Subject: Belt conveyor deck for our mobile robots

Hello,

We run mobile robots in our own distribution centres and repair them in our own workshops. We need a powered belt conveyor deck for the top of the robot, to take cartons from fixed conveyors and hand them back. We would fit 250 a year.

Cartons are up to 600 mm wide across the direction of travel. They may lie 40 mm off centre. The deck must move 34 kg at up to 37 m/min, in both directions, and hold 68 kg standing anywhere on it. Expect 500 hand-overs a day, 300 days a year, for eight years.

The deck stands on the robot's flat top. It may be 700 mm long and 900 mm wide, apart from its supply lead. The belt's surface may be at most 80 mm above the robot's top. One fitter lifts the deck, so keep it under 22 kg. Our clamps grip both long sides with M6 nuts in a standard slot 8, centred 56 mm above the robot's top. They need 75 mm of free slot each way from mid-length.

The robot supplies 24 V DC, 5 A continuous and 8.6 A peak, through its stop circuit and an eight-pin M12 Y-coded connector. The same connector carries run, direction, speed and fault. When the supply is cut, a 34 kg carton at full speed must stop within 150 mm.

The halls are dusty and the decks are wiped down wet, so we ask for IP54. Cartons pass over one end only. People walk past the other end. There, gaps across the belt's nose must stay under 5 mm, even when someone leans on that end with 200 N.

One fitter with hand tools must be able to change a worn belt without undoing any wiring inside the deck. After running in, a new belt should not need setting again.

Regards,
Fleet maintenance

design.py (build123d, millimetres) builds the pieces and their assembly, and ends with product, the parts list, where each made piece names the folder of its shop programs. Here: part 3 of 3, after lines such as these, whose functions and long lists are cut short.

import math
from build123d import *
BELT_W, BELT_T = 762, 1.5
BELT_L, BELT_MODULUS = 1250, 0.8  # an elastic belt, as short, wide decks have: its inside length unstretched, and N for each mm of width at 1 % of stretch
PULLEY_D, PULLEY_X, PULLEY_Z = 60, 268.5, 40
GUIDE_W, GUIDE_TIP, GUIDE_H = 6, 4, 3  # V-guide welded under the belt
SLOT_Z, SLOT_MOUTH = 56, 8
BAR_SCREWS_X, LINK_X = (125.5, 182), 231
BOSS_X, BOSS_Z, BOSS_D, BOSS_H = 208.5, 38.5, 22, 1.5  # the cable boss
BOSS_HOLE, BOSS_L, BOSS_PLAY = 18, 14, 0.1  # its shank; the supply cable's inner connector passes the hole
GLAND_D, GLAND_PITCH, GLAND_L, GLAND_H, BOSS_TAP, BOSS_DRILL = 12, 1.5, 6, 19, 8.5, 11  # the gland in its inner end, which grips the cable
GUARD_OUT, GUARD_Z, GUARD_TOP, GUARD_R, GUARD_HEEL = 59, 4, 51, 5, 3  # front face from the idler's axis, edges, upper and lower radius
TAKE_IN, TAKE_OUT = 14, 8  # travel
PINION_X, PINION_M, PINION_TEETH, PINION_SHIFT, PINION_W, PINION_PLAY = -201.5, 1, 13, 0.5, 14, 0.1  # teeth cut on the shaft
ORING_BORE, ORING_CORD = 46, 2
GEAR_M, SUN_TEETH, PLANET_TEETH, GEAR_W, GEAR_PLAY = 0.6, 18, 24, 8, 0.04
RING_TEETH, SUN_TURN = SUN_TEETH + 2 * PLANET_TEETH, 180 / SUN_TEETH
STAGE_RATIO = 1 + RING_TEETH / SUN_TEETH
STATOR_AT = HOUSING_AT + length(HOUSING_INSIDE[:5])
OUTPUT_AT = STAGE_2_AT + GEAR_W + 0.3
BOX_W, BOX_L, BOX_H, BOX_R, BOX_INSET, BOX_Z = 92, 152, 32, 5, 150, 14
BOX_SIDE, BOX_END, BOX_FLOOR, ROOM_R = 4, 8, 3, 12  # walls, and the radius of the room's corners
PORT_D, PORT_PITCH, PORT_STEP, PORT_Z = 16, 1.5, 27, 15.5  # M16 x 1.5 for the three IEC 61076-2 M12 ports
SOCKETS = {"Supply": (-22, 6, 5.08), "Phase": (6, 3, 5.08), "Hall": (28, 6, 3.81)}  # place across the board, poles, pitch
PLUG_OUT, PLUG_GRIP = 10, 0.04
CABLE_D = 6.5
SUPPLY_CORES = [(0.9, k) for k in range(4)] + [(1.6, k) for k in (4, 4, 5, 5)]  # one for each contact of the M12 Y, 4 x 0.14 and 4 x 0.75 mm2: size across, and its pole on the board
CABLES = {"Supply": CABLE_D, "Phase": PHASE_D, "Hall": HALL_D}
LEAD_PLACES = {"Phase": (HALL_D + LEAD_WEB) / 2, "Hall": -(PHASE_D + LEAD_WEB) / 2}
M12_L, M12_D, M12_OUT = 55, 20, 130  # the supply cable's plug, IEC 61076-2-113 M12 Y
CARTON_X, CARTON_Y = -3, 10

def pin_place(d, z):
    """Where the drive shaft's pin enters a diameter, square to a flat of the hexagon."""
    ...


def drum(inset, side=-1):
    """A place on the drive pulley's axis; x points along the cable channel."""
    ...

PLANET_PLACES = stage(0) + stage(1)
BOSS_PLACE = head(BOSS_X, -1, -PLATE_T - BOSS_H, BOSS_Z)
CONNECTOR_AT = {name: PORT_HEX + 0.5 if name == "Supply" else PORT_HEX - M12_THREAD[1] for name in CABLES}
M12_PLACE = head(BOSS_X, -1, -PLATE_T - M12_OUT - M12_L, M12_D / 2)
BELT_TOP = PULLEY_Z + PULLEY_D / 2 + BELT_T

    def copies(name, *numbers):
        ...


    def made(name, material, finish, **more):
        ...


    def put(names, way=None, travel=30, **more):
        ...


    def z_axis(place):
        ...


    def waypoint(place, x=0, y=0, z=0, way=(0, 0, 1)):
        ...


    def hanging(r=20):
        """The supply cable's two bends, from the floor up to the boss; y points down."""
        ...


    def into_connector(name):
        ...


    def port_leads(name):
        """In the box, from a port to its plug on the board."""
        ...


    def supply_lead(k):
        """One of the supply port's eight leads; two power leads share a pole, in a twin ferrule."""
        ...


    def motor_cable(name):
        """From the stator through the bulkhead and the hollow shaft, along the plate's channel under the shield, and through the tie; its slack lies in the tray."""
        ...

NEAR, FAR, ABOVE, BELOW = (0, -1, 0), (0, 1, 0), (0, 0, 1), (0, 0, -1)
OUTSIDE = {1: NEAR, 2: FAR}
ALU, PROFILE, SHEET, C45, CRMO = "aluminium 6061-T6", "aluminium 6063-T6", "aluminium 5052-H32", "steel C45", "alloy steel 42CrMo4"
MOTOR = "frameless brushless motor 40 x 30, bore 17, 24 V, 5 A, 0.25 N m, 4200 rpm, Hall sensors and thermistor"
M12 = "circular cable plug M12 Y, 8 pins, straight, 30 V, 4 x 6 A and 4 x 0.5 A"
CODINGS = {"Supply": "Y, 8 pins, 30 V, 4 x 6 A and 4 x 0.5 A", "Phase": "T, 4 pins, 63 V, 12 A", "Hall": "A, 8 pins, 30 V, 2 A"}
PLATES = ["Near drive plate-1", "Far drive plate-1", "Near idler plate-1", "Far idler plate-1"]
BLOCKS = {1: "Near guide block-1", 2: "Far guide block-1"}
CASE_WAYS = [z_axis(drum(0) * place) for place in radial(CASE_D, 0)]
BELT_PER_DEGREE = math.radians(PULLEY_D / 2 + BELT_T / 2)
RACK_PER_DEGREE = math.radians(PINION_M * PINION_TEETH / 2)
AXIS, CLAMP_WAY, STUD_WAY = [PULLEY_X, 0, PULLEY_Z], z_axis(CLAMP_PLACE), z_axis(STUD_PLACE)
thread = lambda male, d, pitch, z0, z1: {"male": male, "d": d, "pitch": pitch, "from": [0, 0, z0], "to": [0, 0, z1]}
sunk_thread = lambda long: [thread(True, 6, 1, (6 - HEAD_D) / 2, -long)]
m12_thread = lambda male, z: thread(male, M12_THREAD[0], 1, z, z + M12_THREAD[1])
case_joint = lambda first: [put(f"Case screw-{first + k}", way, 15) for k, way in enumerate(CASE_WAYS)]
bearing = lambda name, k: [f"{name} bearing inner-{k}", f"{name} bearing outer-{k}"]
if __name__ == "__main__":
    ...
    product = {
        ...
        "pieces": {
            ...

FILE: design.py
            **made("Pinion shaft", CRMO, "blackened steel"),
            **made("Idler tube", ALU, "dark grey anodised aluminium"),
            **made("Drive tube", ALU, "dark grey anodised aluminium"),
            **made("Idler stub", C45, "blackened steel"),
            **made("End cap", C45, "blackened steel"),
            **made("Fixed shaft", C45, "blackened steel"),
            **made("Shaft clamp", C45, "blackened steel"),
            **made("Drive shaft", C45, "blackened steel"),
            **made("Drive stub", C45, "blackened steel"),
            **made("Motor housing", ALU, "aluminium"),
            **made("Motor flange", ALU, "aluminium"),
            **made("Gear cover", ALU, "aluminium"),
            **made("Rotor shaft", CRMO, "steel"),
            **made("Ring gear", CRMO, "steel"),
            **made("Sun gear", "case-hardening steel 16MnCr5", "steel"),
            **made("Planet gear", "case-hardening steel 16MnCr5", "steel"),
            **made("First carrier", CRMO, "steel"),
            **made("Output carrier", CRMO, "steel"),
            **made("Thrust washer", "spring steel", "steel"),
            **made("Stage washer", "spring steel", "steel"),
            **made("Lead seal", "rubber NBR", "black rubber"),
            **made("Driver box", ALU, "aluminium"),
            **made("Lid gasket", "foam", "black rubber"),
            **made("Driver lid", SHEET, "aluminium"),
            **made("Driver board", "FR4", "green"),
            # The belt is polyurethane on a knitted ply, whose bare underside slides on the bed
            "Belt": {"bought": f"endless elastic conveyor belt {BELT_W} x {BELT_L} x {BELT_T}, length +1 / -0 %, {BELT_MODULUS} N/mm at 1 %, polyurethane on knitted polyester, with V-guide {GUIDE_W} x {GUIDE_H}",
                     "material": "rubber", "finish": "#dcdcde plastic", "grams": 1420, "flexible": True},
            "Stator": {"bought": MOTOR, "material": "laminated silicon steel", "finish": "steel", "grams": 150},
            "Windings": {"bought": MOTOR, "material": "copper, potted", "finish": "copper", "grams": 24},
            "Hall board": {"bought": MOTOR, "material": "glass-epoxy board", "finish": "green", "grams": 2},
            "Rotor": {"bought": MOTOR, "material": "steel ring with neodymium magnets", "finish": "nickel", "grams": 63},
            **{f"{name} bearing {ring}": {"bought": f"BEARING {size}"} for name, size in (("Drum", 6004), ("Support", 6805), ("Idler", 6002), ("Rotor", 608), ("Output", 6901)) for ring in ("inner", "outer")},
            "Planet pin": {"bought": "hardened dowel pin 4 f7 x 16, steel, ground", "material": "hardened steel", "finish": "steel", "grams": 1.6},
            "Rail dowel": {"bought": "hardened dowel pin 6 m6 x 20, steel, ISO 8734", "material": "hardened steel", "finish": "steel", "grams": 4.4},
            "Planet bush": {"bought": "sintered bronze bush 4 x 8 x 8", "material": "sintered bronze", "finish": "bronze", "grams": 2},
            "Shaft bush": {"bought": "flanged plain bush 10 x 12 x 7, flange 18, plastic", "material": "filled pa6 with solid lubricant", "finish": "dark grey plastic", "grams": 0.6},
            "Shaft circlip": {"bought": "shaft circlip DIN 471 20 x 1.2, groove 19 x 1.3", "material": "spring steel", "finish": "blackened spring steel", "grams": 1.3, "flexible": True},
            "Bore circlip": {"bought": "bore circlip DIN 472 42 x 1.75, groove 44.5 x 1.85", "material": "spring steel", "finish": "blackened spring steel", "grams": 5.4, "flexible": True},
            "O-ring": {"bought": f"ORING {ORING_BORE}x{ORING_CORD}", "material": "rubber NBR"},
            "Grease seal": {"bought": "rotary shaft seal 12 x 22 x 7, type A, nbr", "material": "rubber", "finish": "black rubber", "grams": 4.1},
            "Boss circlip": {"bought": "shaft circlip DIN 471 18 x 1.2, groove 17 x 1.3", "material": "spring steel", "finish": "blackened spring steel", "grams": 1.1, "flexible": True},
            "Idler wave washer": {"bought": "wave spring washer for bearing 6201, 31.6 x 26.4 x 0.4, 50 N", "material": "spring steel", "finish": "bright steel", "grams": 0.74, "flexible": True},
            "Rotor wave washer": {"bought": "wave spring washer for bearing 608, 21.6 x 17.8 x 0.3, 30 N", "material": "spring steel", "finish": "bright steel", "grams": 0.28, "flexible": True},
            **{name: {"bought": f"slotted spring pin ISO 8752 {size}, heavy duty", "material": "spring steel", "finish": "oiled spring steel", "grams": grams, "flexible": True}
               for name, size, grams in (("Shaft pin", "3 x 16", 0.5), ("Stop pin", "3 x 16", 0.5), ("Link pin", "4 x 16", 1))},
            "Slot nut": {"bought": "T-slot nut for profile, slot 5, M3, drop-in with ball, steel", "material": "mild steel", "finish": "zinc steel", "grams": 2.6,
                         "threads": [thread(False, 3, 0.5, 0.8, -3.7)]},
            # Every screw is set with medium threadlocker; the idler plates' bar screws get it anew when the belt is set.
            "Bar screw": {"bought": "countersunk socket screw DIN 7991 M6x16", "material": "steel", "finish": "zinc steel", "grams": 4, "threads": sunk_thread(16)},
            "Link screw": {"bought": "countersunk socket screw DIN 7991 M6x20", "material": "steel", "finish": "zinc steel", "grams": 4.7, "threads": sunk_thread(20)},
            "Frame screw": {"bought": "ISO4762 M5x16"},
            "Cap screw": {"bought": "ISO10642 M4x10"},
            "Clamp screw": {"bought": "ISO7380 M4x20"},
            "Tray screw": {"bought": "ISO7380 M4x10"},
            "Tie stud": {"bought": "STUD M4x10"},
            "Tie nut": {"bought": "ISO10511 M4"},
            "Cable tie": {"bought": "screw-mount nylon cable tie, strap 3.6, eye for M4, 180 N, drawn tight on an 8 mm bundle", "material": "pa66", "finish": "natural white nylon", "grams": 0.81},
            "Bed screw": {"bought": "ISO10642 M3x8"},
            "Case screw": {"bought": "ISO10642 M3x6"},
            "Rack screw": {"bought": "ISO10642 M4x20"},
            "Box screw": {"bought": "ISO4762 M4x22"},
            "Board screw": {"bought": "ISO7380 M3x6"},
            "Lid screw": {"bought": "ISO7380 M3x10"},
            "Supply gland": {"bought": "brass cable gland M12 x 1.5 with 6 mm thread, for cable 3 to 6.5 mm, IP68", "material": "brass", "finish": "nickel", "grams": 14,
                             "threads": [thread(True, GLAND_D, GLAND_PITCH, 0, -GLAND_L)]},
            **{f"{name} port": {"bought": f"panel receptacle M12 {coding}, with M16 x 1.5 thread, seal and leads, IP67", "material": "brass, nickel plated", "finish": "nickel", "grams": 17,
                                "threads": [thread(True, PORT_D, PORT_PITCH, 0, -BOX_END), m12_thread(name == "Supply", CONNECTOR_AT[name])]} for name, coding in CODINGS.items()},
            **{f"{name} connector": {"bought": f"circular cable connector M12 {coding}, straight, crimp contacts, IP67", "material": "pa66", "finish": "black plastic", "grams": 14,
                                     "threads": [m12_thread(name != "Supply", 0)]} for name, coding in CODINGS.items()},
            **{f"{name} {part}": {"bought": f"keyed terminal {kind}, {poles} poles, pitch {pitch}, {12 if pitch > 5 else 8} A", "material": "pa66", "finish": "green plastic", "grams": grams * poles}
               for name, (_, poles, pitch) in SOCKETS.items() for part, kind, grams in (("socket", "header", 0.4), ("plug", "plug", 1.5))},
            "Robot plug": {"bought": M12, "material": "pa66", "finish": "black plastic", "grams": 10},
            "Robot plug ring": {"bought": M12, "material": "brass, nickel plated", "finish": "nickel", "grams": 13},
            "Carton": {"bought": "corrugated carton 308 x 598 x 321", "material": "card", "finish": "#b4957f paint", "grams": 700, "prop": True},
            "Carton tape": {"bought": "kraft packing tape 48 mm", "material": "card", "finish": "#a58a76 paint", "grams": 4, "prop": True},
        },
        "bodies": {
            "frame": ["Side rail-1"],
            "drive pulley": ["Drive tube-1", "Drive stub-1", "Idler bearing inner-3", "Drive shaft-1", "Shaft pin-1", "Output carrier-1", "Output bearing inner-1", "Planet bush-8",
                             *copies("Planet pin", 4, 5, 6, 7), "End cap-1", *copies("Cap screw", *range(1, 7)), "O-ring-1", "Bore circlip-1", "Drum bearing outer-1", "Support bearing outer-1"],
            "first carrier": ["First carrier-1", "Sun gear-2", "Stage washer-1", *copies("Planet pin", 1, 2, 3)],
            "rotor": ["Rotor shaft-1", "Rotor-1", "Sun gear-1", *copies("Rotor bearing inner", 1, 2)],
            **{f"planet {k}": [f"Planet gear-{k}", f"Planet bush-{k}"] for k in range(1, 8)},
            "take-up": ["Idler link-1", "Nose guard-1", "Idler wave washer-1", *PLATES[2:], *copies("Bar screw", 5, 6, 7, 8), *[f"{name}-{k}" for name in ("Slide bar", "Link screw", "Link pin", "Badge") for k in (3, 4)],
                        *[f"{name}-{k}" for name in ("Guard ear", "Rack", "Stop pin", "Rack screw", "Idler bearing outer") for k in (1, 2)]],
            "idler": ["Idler tube-1", *copies("Idler stub", 1, 2), *copies("Idler bearing inner", 1, 2)],
            "pinion shaft": ["Pinion shaft-1"],
            "carton": ["Carton-1", *copies("Carton tape", 1, 2)],
        },
        "joins": [
            *[[f"{a}-{k}", f"{b}-{k if many else 1}", "press"] for k in (1, 2) for a, b, many in (
                ("Idler stub", "Idler tube", False), ("Idler bearing inner", "Idler stub", True), ("Rotor bearing inner", "Rotor shaft", False), ("Stop pin", "Rack", True), ("Link pin", "Drive link", False))],
            *[[f"Link pin-{k}", "Idler link-1", "press"] for k in (3, 4)],
            *[[f"Guard ear-{k}", "Nose guard-1", "weld"] for k in (1, 2)], ["Tie stud-1", "Cable tray-1", "press"],
            *[[f"Rail dowel-{k + 1}", f"Side rail-{k % 2 + 1}", "press"] for k in range(4)],
            *[[f"{name} bearing outer-1", "End cap-1", "press"] for name in ("Drum", "Support")],
            *[["Shaft pin-1", shaft, "press"] for shaft in ("Output carrier-1", "Drive shaft-1")],
            ["Drive stub-1", "Drive tube-1", "press"], ["Idler bearing inner-3", "Drive stub-1", "press"],
            *[[f"Shaft bush-{k}", block, "press"] for k, block in BLOCKS.items()],
            *[[f"Badge-{k + 1}", plate, "glue"] for k, plate in enumerate(PLATES)],
            *[[f"Planet bush-{k}", f"Planet gear-{k}", "press"] for k in range(1, 8)],
            *[[f"Planet pin-{k}", "First carrier-1" if k < 4 else "Output carrier-1", "press"] for k in range(1, 8)],
            *[[f"{name} socket-1", "Driver board-1", "solder"] for name in SOCKETS],
            *[[f"{name} plug-1", f"{name} socket-1", "press"] for name in SOCKETS],  # a plug is held by its contacts and a latch, and pulls out by hand
            ["Bore circlip-1", "End cap-1", "snap"], ["Shaft circlip-1", "Fixed shaft-1", "snap"],
            ["Boss circlip-1", "Cable boss-1", "snap"], ["Rotor bearing outer-2", "Motor flange-1", "press"],
            ["Output bearing inner-1", "Output carrier-1", "press"], ["Output bearing outer-1", "Gear cover-1", "press"], ["Grease seal-1", "Gear cover-1", "press"],
            ["Planet bush-8", "Output carrier-1", "press"], ["Sun gear-1", "Rotor shaft-1", "glue"], ["Sun gear-2", "First carrier-1", "glue"],
            ["Stator-1", "Motor housing-1", "glue"], ["Rotor-1", "Rotor shaft-1", "glue"],
            ["Lead seal-1", "Fixed shaft-1", "press"], *[[f"Carton tape-{k}", "Carton-1", "glue"] for k in (1, 2)],
        ],
        "joints": [
            {"name": "drive pulley", "type": "hinge", "on": "frame", "moves": "drive pulley", "at": AXIS, "axis": FAR},
            {"name": "first carrier", "type": "hinge", "on": "frame", "moves": "first carrier", "at": list(drum(OUTPUT_AT).position), "axis": FAR},
            {"name": "rotor", "type": "hinge", "on": "frame", "moves": "rotor", "at": list(drum(STATOR_AT).position), "axis": FAR},
            *[{"name": f"planet {k}", "type": "hinge", "on": "first carrier" if k < 4 else "drive pulley", "moves": f"planet {k}", "at": list((place * Pos(0, 0, GEAR_W / 2)).position), "axis": FAR}
              for k, place in enumerate(PLANET_PLACES, 1)],
            {"name": "take-up key", "type": "hinge", "on": "frame", "moves": "pinion shaft", "at": [PINION_X, 0, SLOT_Z], "axis": FAR, "range": [-TAKE_IN / RACK_PER_DEGREE, TAKE_OUT / RACK_PER_DEGREE]},
            {"name": "take-up", "type": "slide", "on": "frame", "moves": "take-up", "at": [-BAR_SCREWS_X[1], 0, SLOT_Z], "axis": [-1, 0, 0], "range": [-TAKE_IN, TAKE_OUT], "holds_by": ["Slide bar-3", "Side rail-1", "Slide bar-4", "Side rail-2"]},  # a bar clamps each rail
            {"name": "idler", "type": "hinge", "on": "take-up", "moves": "idler", "at": [-PULLEY_X, 0, PULLEY_Z], "axis": FAR},
            # The carton lies on the belt, which carries it from end to end by friction
            {"name": "carton", "type": "slide", "on": "frame", "moves": "carton", "at": [CARTON_X, CARTON_Y, BELT_TOP], "axis": [1, 0, 0], "range": [-200, 200], "loose": True},
        ],
        # Only a longer belt lets the take-up go out to its stop. When it is drawn in, the belt shortens with it and then hangs slack.
        "stops": [{"joint": "take-up", "at": -TAKE_IN, "between": ["Idler link-1", BLOCKS[1]]}, {"joint": "take-up", "at": TAKE_OUT, "between": ["Stop pin-1", BLOCKS[1]]}],
        "couples": [
            {"follows": "first carrier", "drive": "drive pulley", "ratio": STAGE_RATIO, "between": ["Sun gear-2", "Planet gear-4"]},
            {"follows": "rotor", "drive": "first carrier", "ratio": STAGE_RATIO, "between": ["Sun gear-1", "Planet gear-1"]},
            *[{"follows": f"planet {k}", "drive": "first carrier" if k < 4 else "drive pulley", "ratio": -RING_TEETH / PLANET_TEETH, "between": [f"Planet gear-{k}", "Ring gear-1"]} for k in range(1, 8)],
            {"follows": "idler", "drive": "drive pulley", "between": ["Idler tube-1", "Drive tube-1"], "belt": "Belt-1"},
            {"follows": "take-up", "drive": "take-up key", "ratio": RACK_PER_DEGREE, "between": ["Rack-1", "Pinion shaft-1"]},
        ],
        # 0.25 N m x 21.8 x 0.85 at the pulley; the peak is the driver's current limit. 1150 degrees a second are 37 m/min.
        "drives": [{"joint": "drive pulley", "by": ["Stator-1", "Rotor-1"], "rated": 4.5, "peak": 8, "speed": 1150, "brake": False}],
        "tools": [{"on": "Belt-1", "at": [0, 0, BELT_TOP], "payload_kg": 34}],
        "carries": [{"on": copies("Bed plate", 1, 2), "newtons": 670}],
        # Rails: +24 V from the robot's battery through its two-channel stop contactors, 5 A, 8.6 A peak; the robot's stop buttons cut it. The fuse that is changed, 7.5 A, is in
        #   the robot's outlet; F1 on the board, 10 A, only backs it up. +12 V, 15 mA, for the gate drivers and +5 V, 30 mA, for controller and sensors come from regulators on the board.
        # Supply cable, 4 x 0.75 mm2 and 4 x 0.14 mm2, screened, under a sheath of 0.8: twice +24 V, twice 0 V, run, direction, speed (0 to 10 V) and fault, from the robot's plug to the supply port and J1.
        #   In each M12 Y every core has a contact of its own, so a 6 A contact carries 4.3 A at the peak and 5 A at F1's rating. The pairs meet in twin ferrules in J1's 12 A plug, and likewise in the robot's outlet.
        #   The screen, on the port's shell, bonds the box and the cross members to the robot.
        # Motor: three half bridges of 60 V MOSFETs, through J2, the phase port and the phase cable, 3 x 0.75 mm2. The shunt is read both ways, and the current is held to 8.6 A.
        #   After 1 s of stall, 5 s over 5 A, or at 100 C in the windings, the driver switches off and sets the fault line.
        # Hall sensors and thermistor: +5 V, 0 V and four inputs of the controller, through J3, the Hall port and the Hall cable, 6 x 0.14 mm2.
        "cables": [
            {"d": CABLE_D, "finish": "#55555a rubber", "through": [waypoint(M12_PLACE, z=M12_L), *hanging(), waypoint(BOSS_PLACE, z=BOSS_H + BOSS_L + GLAND_H), *into_connector("Supply")]},
            motor_cable("Phase"),
            motor_cable("Hall"),
            *map(supply_lead, range(len(SUPPLY_CORES))),
            *map(port_leads, LEAD_PLACES),
        ],
        # Service: the wrench sets the belt from either side once the idler plates' bar screws are eased. Rails and plates shut the endless belt in, so the far side opens for a new one:
        #   the guard comes off and the take-up is drawn in; the deck leaves the robot and stands on its near side, on the workshop stand; far idler plate, idler, far drive plate and far rail
        #   lift off in turn, and then the belt. No cable is undone. With the belt off, three connectors and two screws free the driver box, the drive head slides off
        #   the near rail, and six screws let the tube slide off the motor.
        "order": [
            {"group": "flange", "steps": [put("Motor flange-1"), put(bearing("Rotor", 2), NEAR)]},
            {"group": "rotor", "steps": [put("Rotor shaft-1"), put("Rotor-1", FAR, 70), put(bearing("Rotor", 1), NEAR), put("@flange", FAR, 40)]},
            {"group": "first stage", "steps": [put("First carrier-1"), put(copies("Planet pin", 1, 2, 3), NEAR), put("Stage washer-1", FAR), put("Sun gear-2", FAR)]},
            *[{"group": f"planet {k}", "steps": [put(f"Planet gear-{k}"), put(f"Planet bush-{k}", FAR, 15)]} for k in range(1, 8)],
            {"group": "cover", "steps": [put("Gear cover-1"), put(bearing("Output", 1), NEAR)]},
            {"group": "output", "steps": [put("Output carrier-1"), put([*copies("Planet pin", 4, 5, 6, 7), "Planet bush-8"], NEAR), put("@cover", FAR, 60), put("Grease seal-1", FAR, 50)]},
            {"group": "cap", "steps": [put("End cap-1"), put(bearing("Support", 1), NEAR, 70), put(bearing("Drum", 1), NEAR), put("Bore circlip-1", NEAR), put("O-ring-1", NEAR),
                                       put("Fixed shaft-1", FAR, 90), put("Shaft circlip-1", NEAR)]},
            {"group": "cartridge", "steps": [
                put("Motor housing-1"), put(["Stator-1", "Windings-1", "Hall board-1"], FAR, 70), put("Rotor wave washer-1", FAR, 80), put("@rotor", FAR, 80), *case_joint(4),
                put("Sun gear-1", FAR), put("Thrust washer-1", FAR), put("Ring gear-1", FAR), *case_joint(7),
                *[put(f"@planet {k}", FAR, 50) for k in (1, 2, 3)], put("@first stage", FAR, 50), *[put(f"@planet {k}", FAR, 50) for k in (4, 5, 6, 7)], put("@output", FAR, 50), *case_joint(10),
                put("Drive shaft-1", FAR), put("Shaft pin-1", z_axis(drum(0) * pin_place(0, 0))), put("@cap", NEAR), *case_joint(1), put("Lead seal-1", NEAR, 40)]},
            {"group": "drive tube", "steps": [put("Drive tube-1"), put("Drive stub-1", FAR, 60), put(bearing("Idler", 3), FAR)]},
            {"group": "idler", "steps": [put("Idler tube-1"), *[put(names, way, 60) for k, way in OUTSIDE.items() for names in (f"Idler stub-{k}", bearing("Idler", k))]]},
            *[{"group": f"block {k}", "steps": [put(block), put(f"Shaft bush-{k}", OUTSIDE[3 - k]), put(f"Rack-{k}", OUTSIDE[3 - k]), put(f"Stop pin-{k}", ABOVE)]} for k, block in BLOCKS.items()],
            {"group": "tensioner", "steps": [
                put("Pinion shaft-1"), *[put(f"@block {k}", way, 50) for k, way in OUTSIDE.items()],
                put("Idler link-1", (-1, 0, 0), 50), put(copies("Rack screw", 1, 2), (-1, 0, 0)), put("Link pin-3", NEAR), put("Link pin-4", FAR)]},
            {"group": "board", "steps": [put("Driver board-1"), put([f"{name} socket-1" for name in SOCKETS], ABOVE)]},
            {"group": "driver", "steps": [
                put("Driver box-1"), put([f"{name} port-1" for name in CABLES], NEAR), put("@board", ABOVE, 40), put(copies("Board screw", 1, 2, 3, 4), ABOVE),
                put([f"{name} plug-1" for name in SOCKETS], path=[[0, -PLUG_OUT, 0], [0, 0, BOX_H]]),
                put("Lid gasket-1", ABOVE), put("Driver lid-1", ABOVE), put(copies("Lid screw", 1, 2, 3, 4), ABOVE)]},
            {"group": "boss", "steps": [put("Cable boss-1"), put("Supply gland-1", FAR)]},
            {"group": "far drive plate", "steps": [put(PLATES[1]), put("Idler wave washer-2", NEAR)]},
            {"group": "far idler plate", "steps": [put(PLATES[3]), put("Idler wave washer-1", NEAR)]},
            {"group": "guard", "steps": [put("Nose guard-1"), *[put(f"Guard ear-{k}", way) for k, way in OUTSIDE.items()]]},
            {"group": "tray", "steps": [put("Cable tray-1"), put("Tie stud-1", [-v for v in STUD_WAY]), put("Cable tie-1", STUD_WAY), put("Tie nut-1", STUD_WAY)]},
            {"group": "drive link", "steps": [put("Drive link-1"), put("Link pin-1", NEAR), put("Link pin-2", FAR)]},
            # The drive head is built upright on the bench, on its near plate: the motor cables are laid into the channel in full view, and clamp and shield shut them in
            {"group": "drive head", "steps": [
                put(PLATES[0]), put("@cartridge", FAR), put("Shaft clamp-1", CLAMP_WAY), put(copies("Clamp screw", 1, 2), CLAMP_WAY), put("Cable shield-1", (-1, 0, 0)),
                put("@drive link", FAR), put("Link screw-1", NEAR), put("@drive tube", FAR, 770), *[put(copies("Cap screw", k + 1, k + 4), way, 15) for k, way in enumerate(CASE_WAYS)],
                put("@boss", NEAR, 40), put("Boss circlip-1", FAR),
                put("@tray", BELOW, 50), put(copies("Tray screw", 1, 2), (-1, 0, 0)),  # the tie is then drawn tight round both motor cables
                put("Slide bar-1", FAR), put(copies("Bar screw", 1, 2), NEAR)]},  # the bar screws are only started here
            {"group": "rail 1", "steps": [put("Side rail-1"), put(copies("Rail dowel", 1, 3), NEAR), put("Slide bar-3", (-1, 0, 0), 90)]},
            {"group": "rail 2", "steps": [put("Side rail-2"), put(copies("Rail dowel", 2, 4), FAR), put("Slide bar-2", (1, 0, 0), 90), put("Slide bar-4", (-1, 0, 0), 90)]},
            {"group": "carton", "steps": [put("Carton-1"), put("Carton tape-1", ABOVE, 70), put("Carton tape-2", BELOW, 70)]},
            # The deck is built upright too, on its near side, in a fixture that holds the cross members square; the far side stays open until the belt is on
            put("@rail 1"), put(copies("Cross member", 1, 2), FAR), put("@tensioner", FAR), put(copies("Frame screw", *range(1, 7)), NEAR),
            put(copies("Slot nut", 1, 2, 3, 4, 5, 6), FAR, 760), put(copies("Slot nut", 7, 8, 9, 10, 11, 12), FAR, 380),
            put("@driver", (1, 0, 0)), put(copies("Box screw", 1, 2), (-1, 0, 0)), put("@drive head", (1, 0, 0), 120),
            put("Hall connector-1", path=[[0, -12, 0], [-8, 0, 0], [0, 0, 60]]), put(["Supply connector-1", "Phase connector-1"], path=[[0, -12, 0], [0, 0, 60]]),
            put(copies("Bed plate", 1, 2), ABOVE), put(copies("Bed screw", *range(1, 13)), ABOVE), put(PLATES[2], NEAR), put(copies("Bar screw", 5, 6), NEAR),
            put("Belt-1", FAR, 780),  # slack, with the take-up drawn in and no idler yet; its V-guide is laid into the grooves
            put("@rail 2", FAR), put(copies("Frame screw", *range(7, 13)), FAR),
            put("@far drive plate", FAR), put("Link screw-2", FAR), put(copies("Bar screw", 3, 4), FAR),  # the drive head is pushed up to the dowels, where its bar screws are drawn tight
            put("@idler", FAR, 780), put("@far idler plate", FAR), put(copies("Bar screw", 7, 8), FAR),
            put("@guard", (-1, 0, 0), 110), put("Link screw-3", NEAR), put("Link screw-4", FAR),  # the deck is laid flat, and the belt is set, locked and run in both ways
            put(copies("Badge", 1, 3), NEAR), put(copies("Badge", 2, 4), FAR), put(["Robot plug-1", "Robot plug ring-1"], ABOVE), put("@carton", ABOVE),
        ],
        "show": [{"move": {"drive pulley": x / BELT_PER_DEGREE, "carton": x}, "seconds": seconds} for x, seconds in ((-150, 1.5), (150, 3), (0, 1.5))],
        "spec": {"grams": 19500, "volts": 24, "watts": 120, "ip": 54,
                 "loads": [{"joint": "take-up key", "newton_metres": 16}, {"on": "Nose guard-1", "newtons": 200, "way": [1, 0, 0], "at": [-PULLEY_X - GUARD_OUT, 0, (GUARD_Z + GUARD_TOP) / 2]}]},
    }
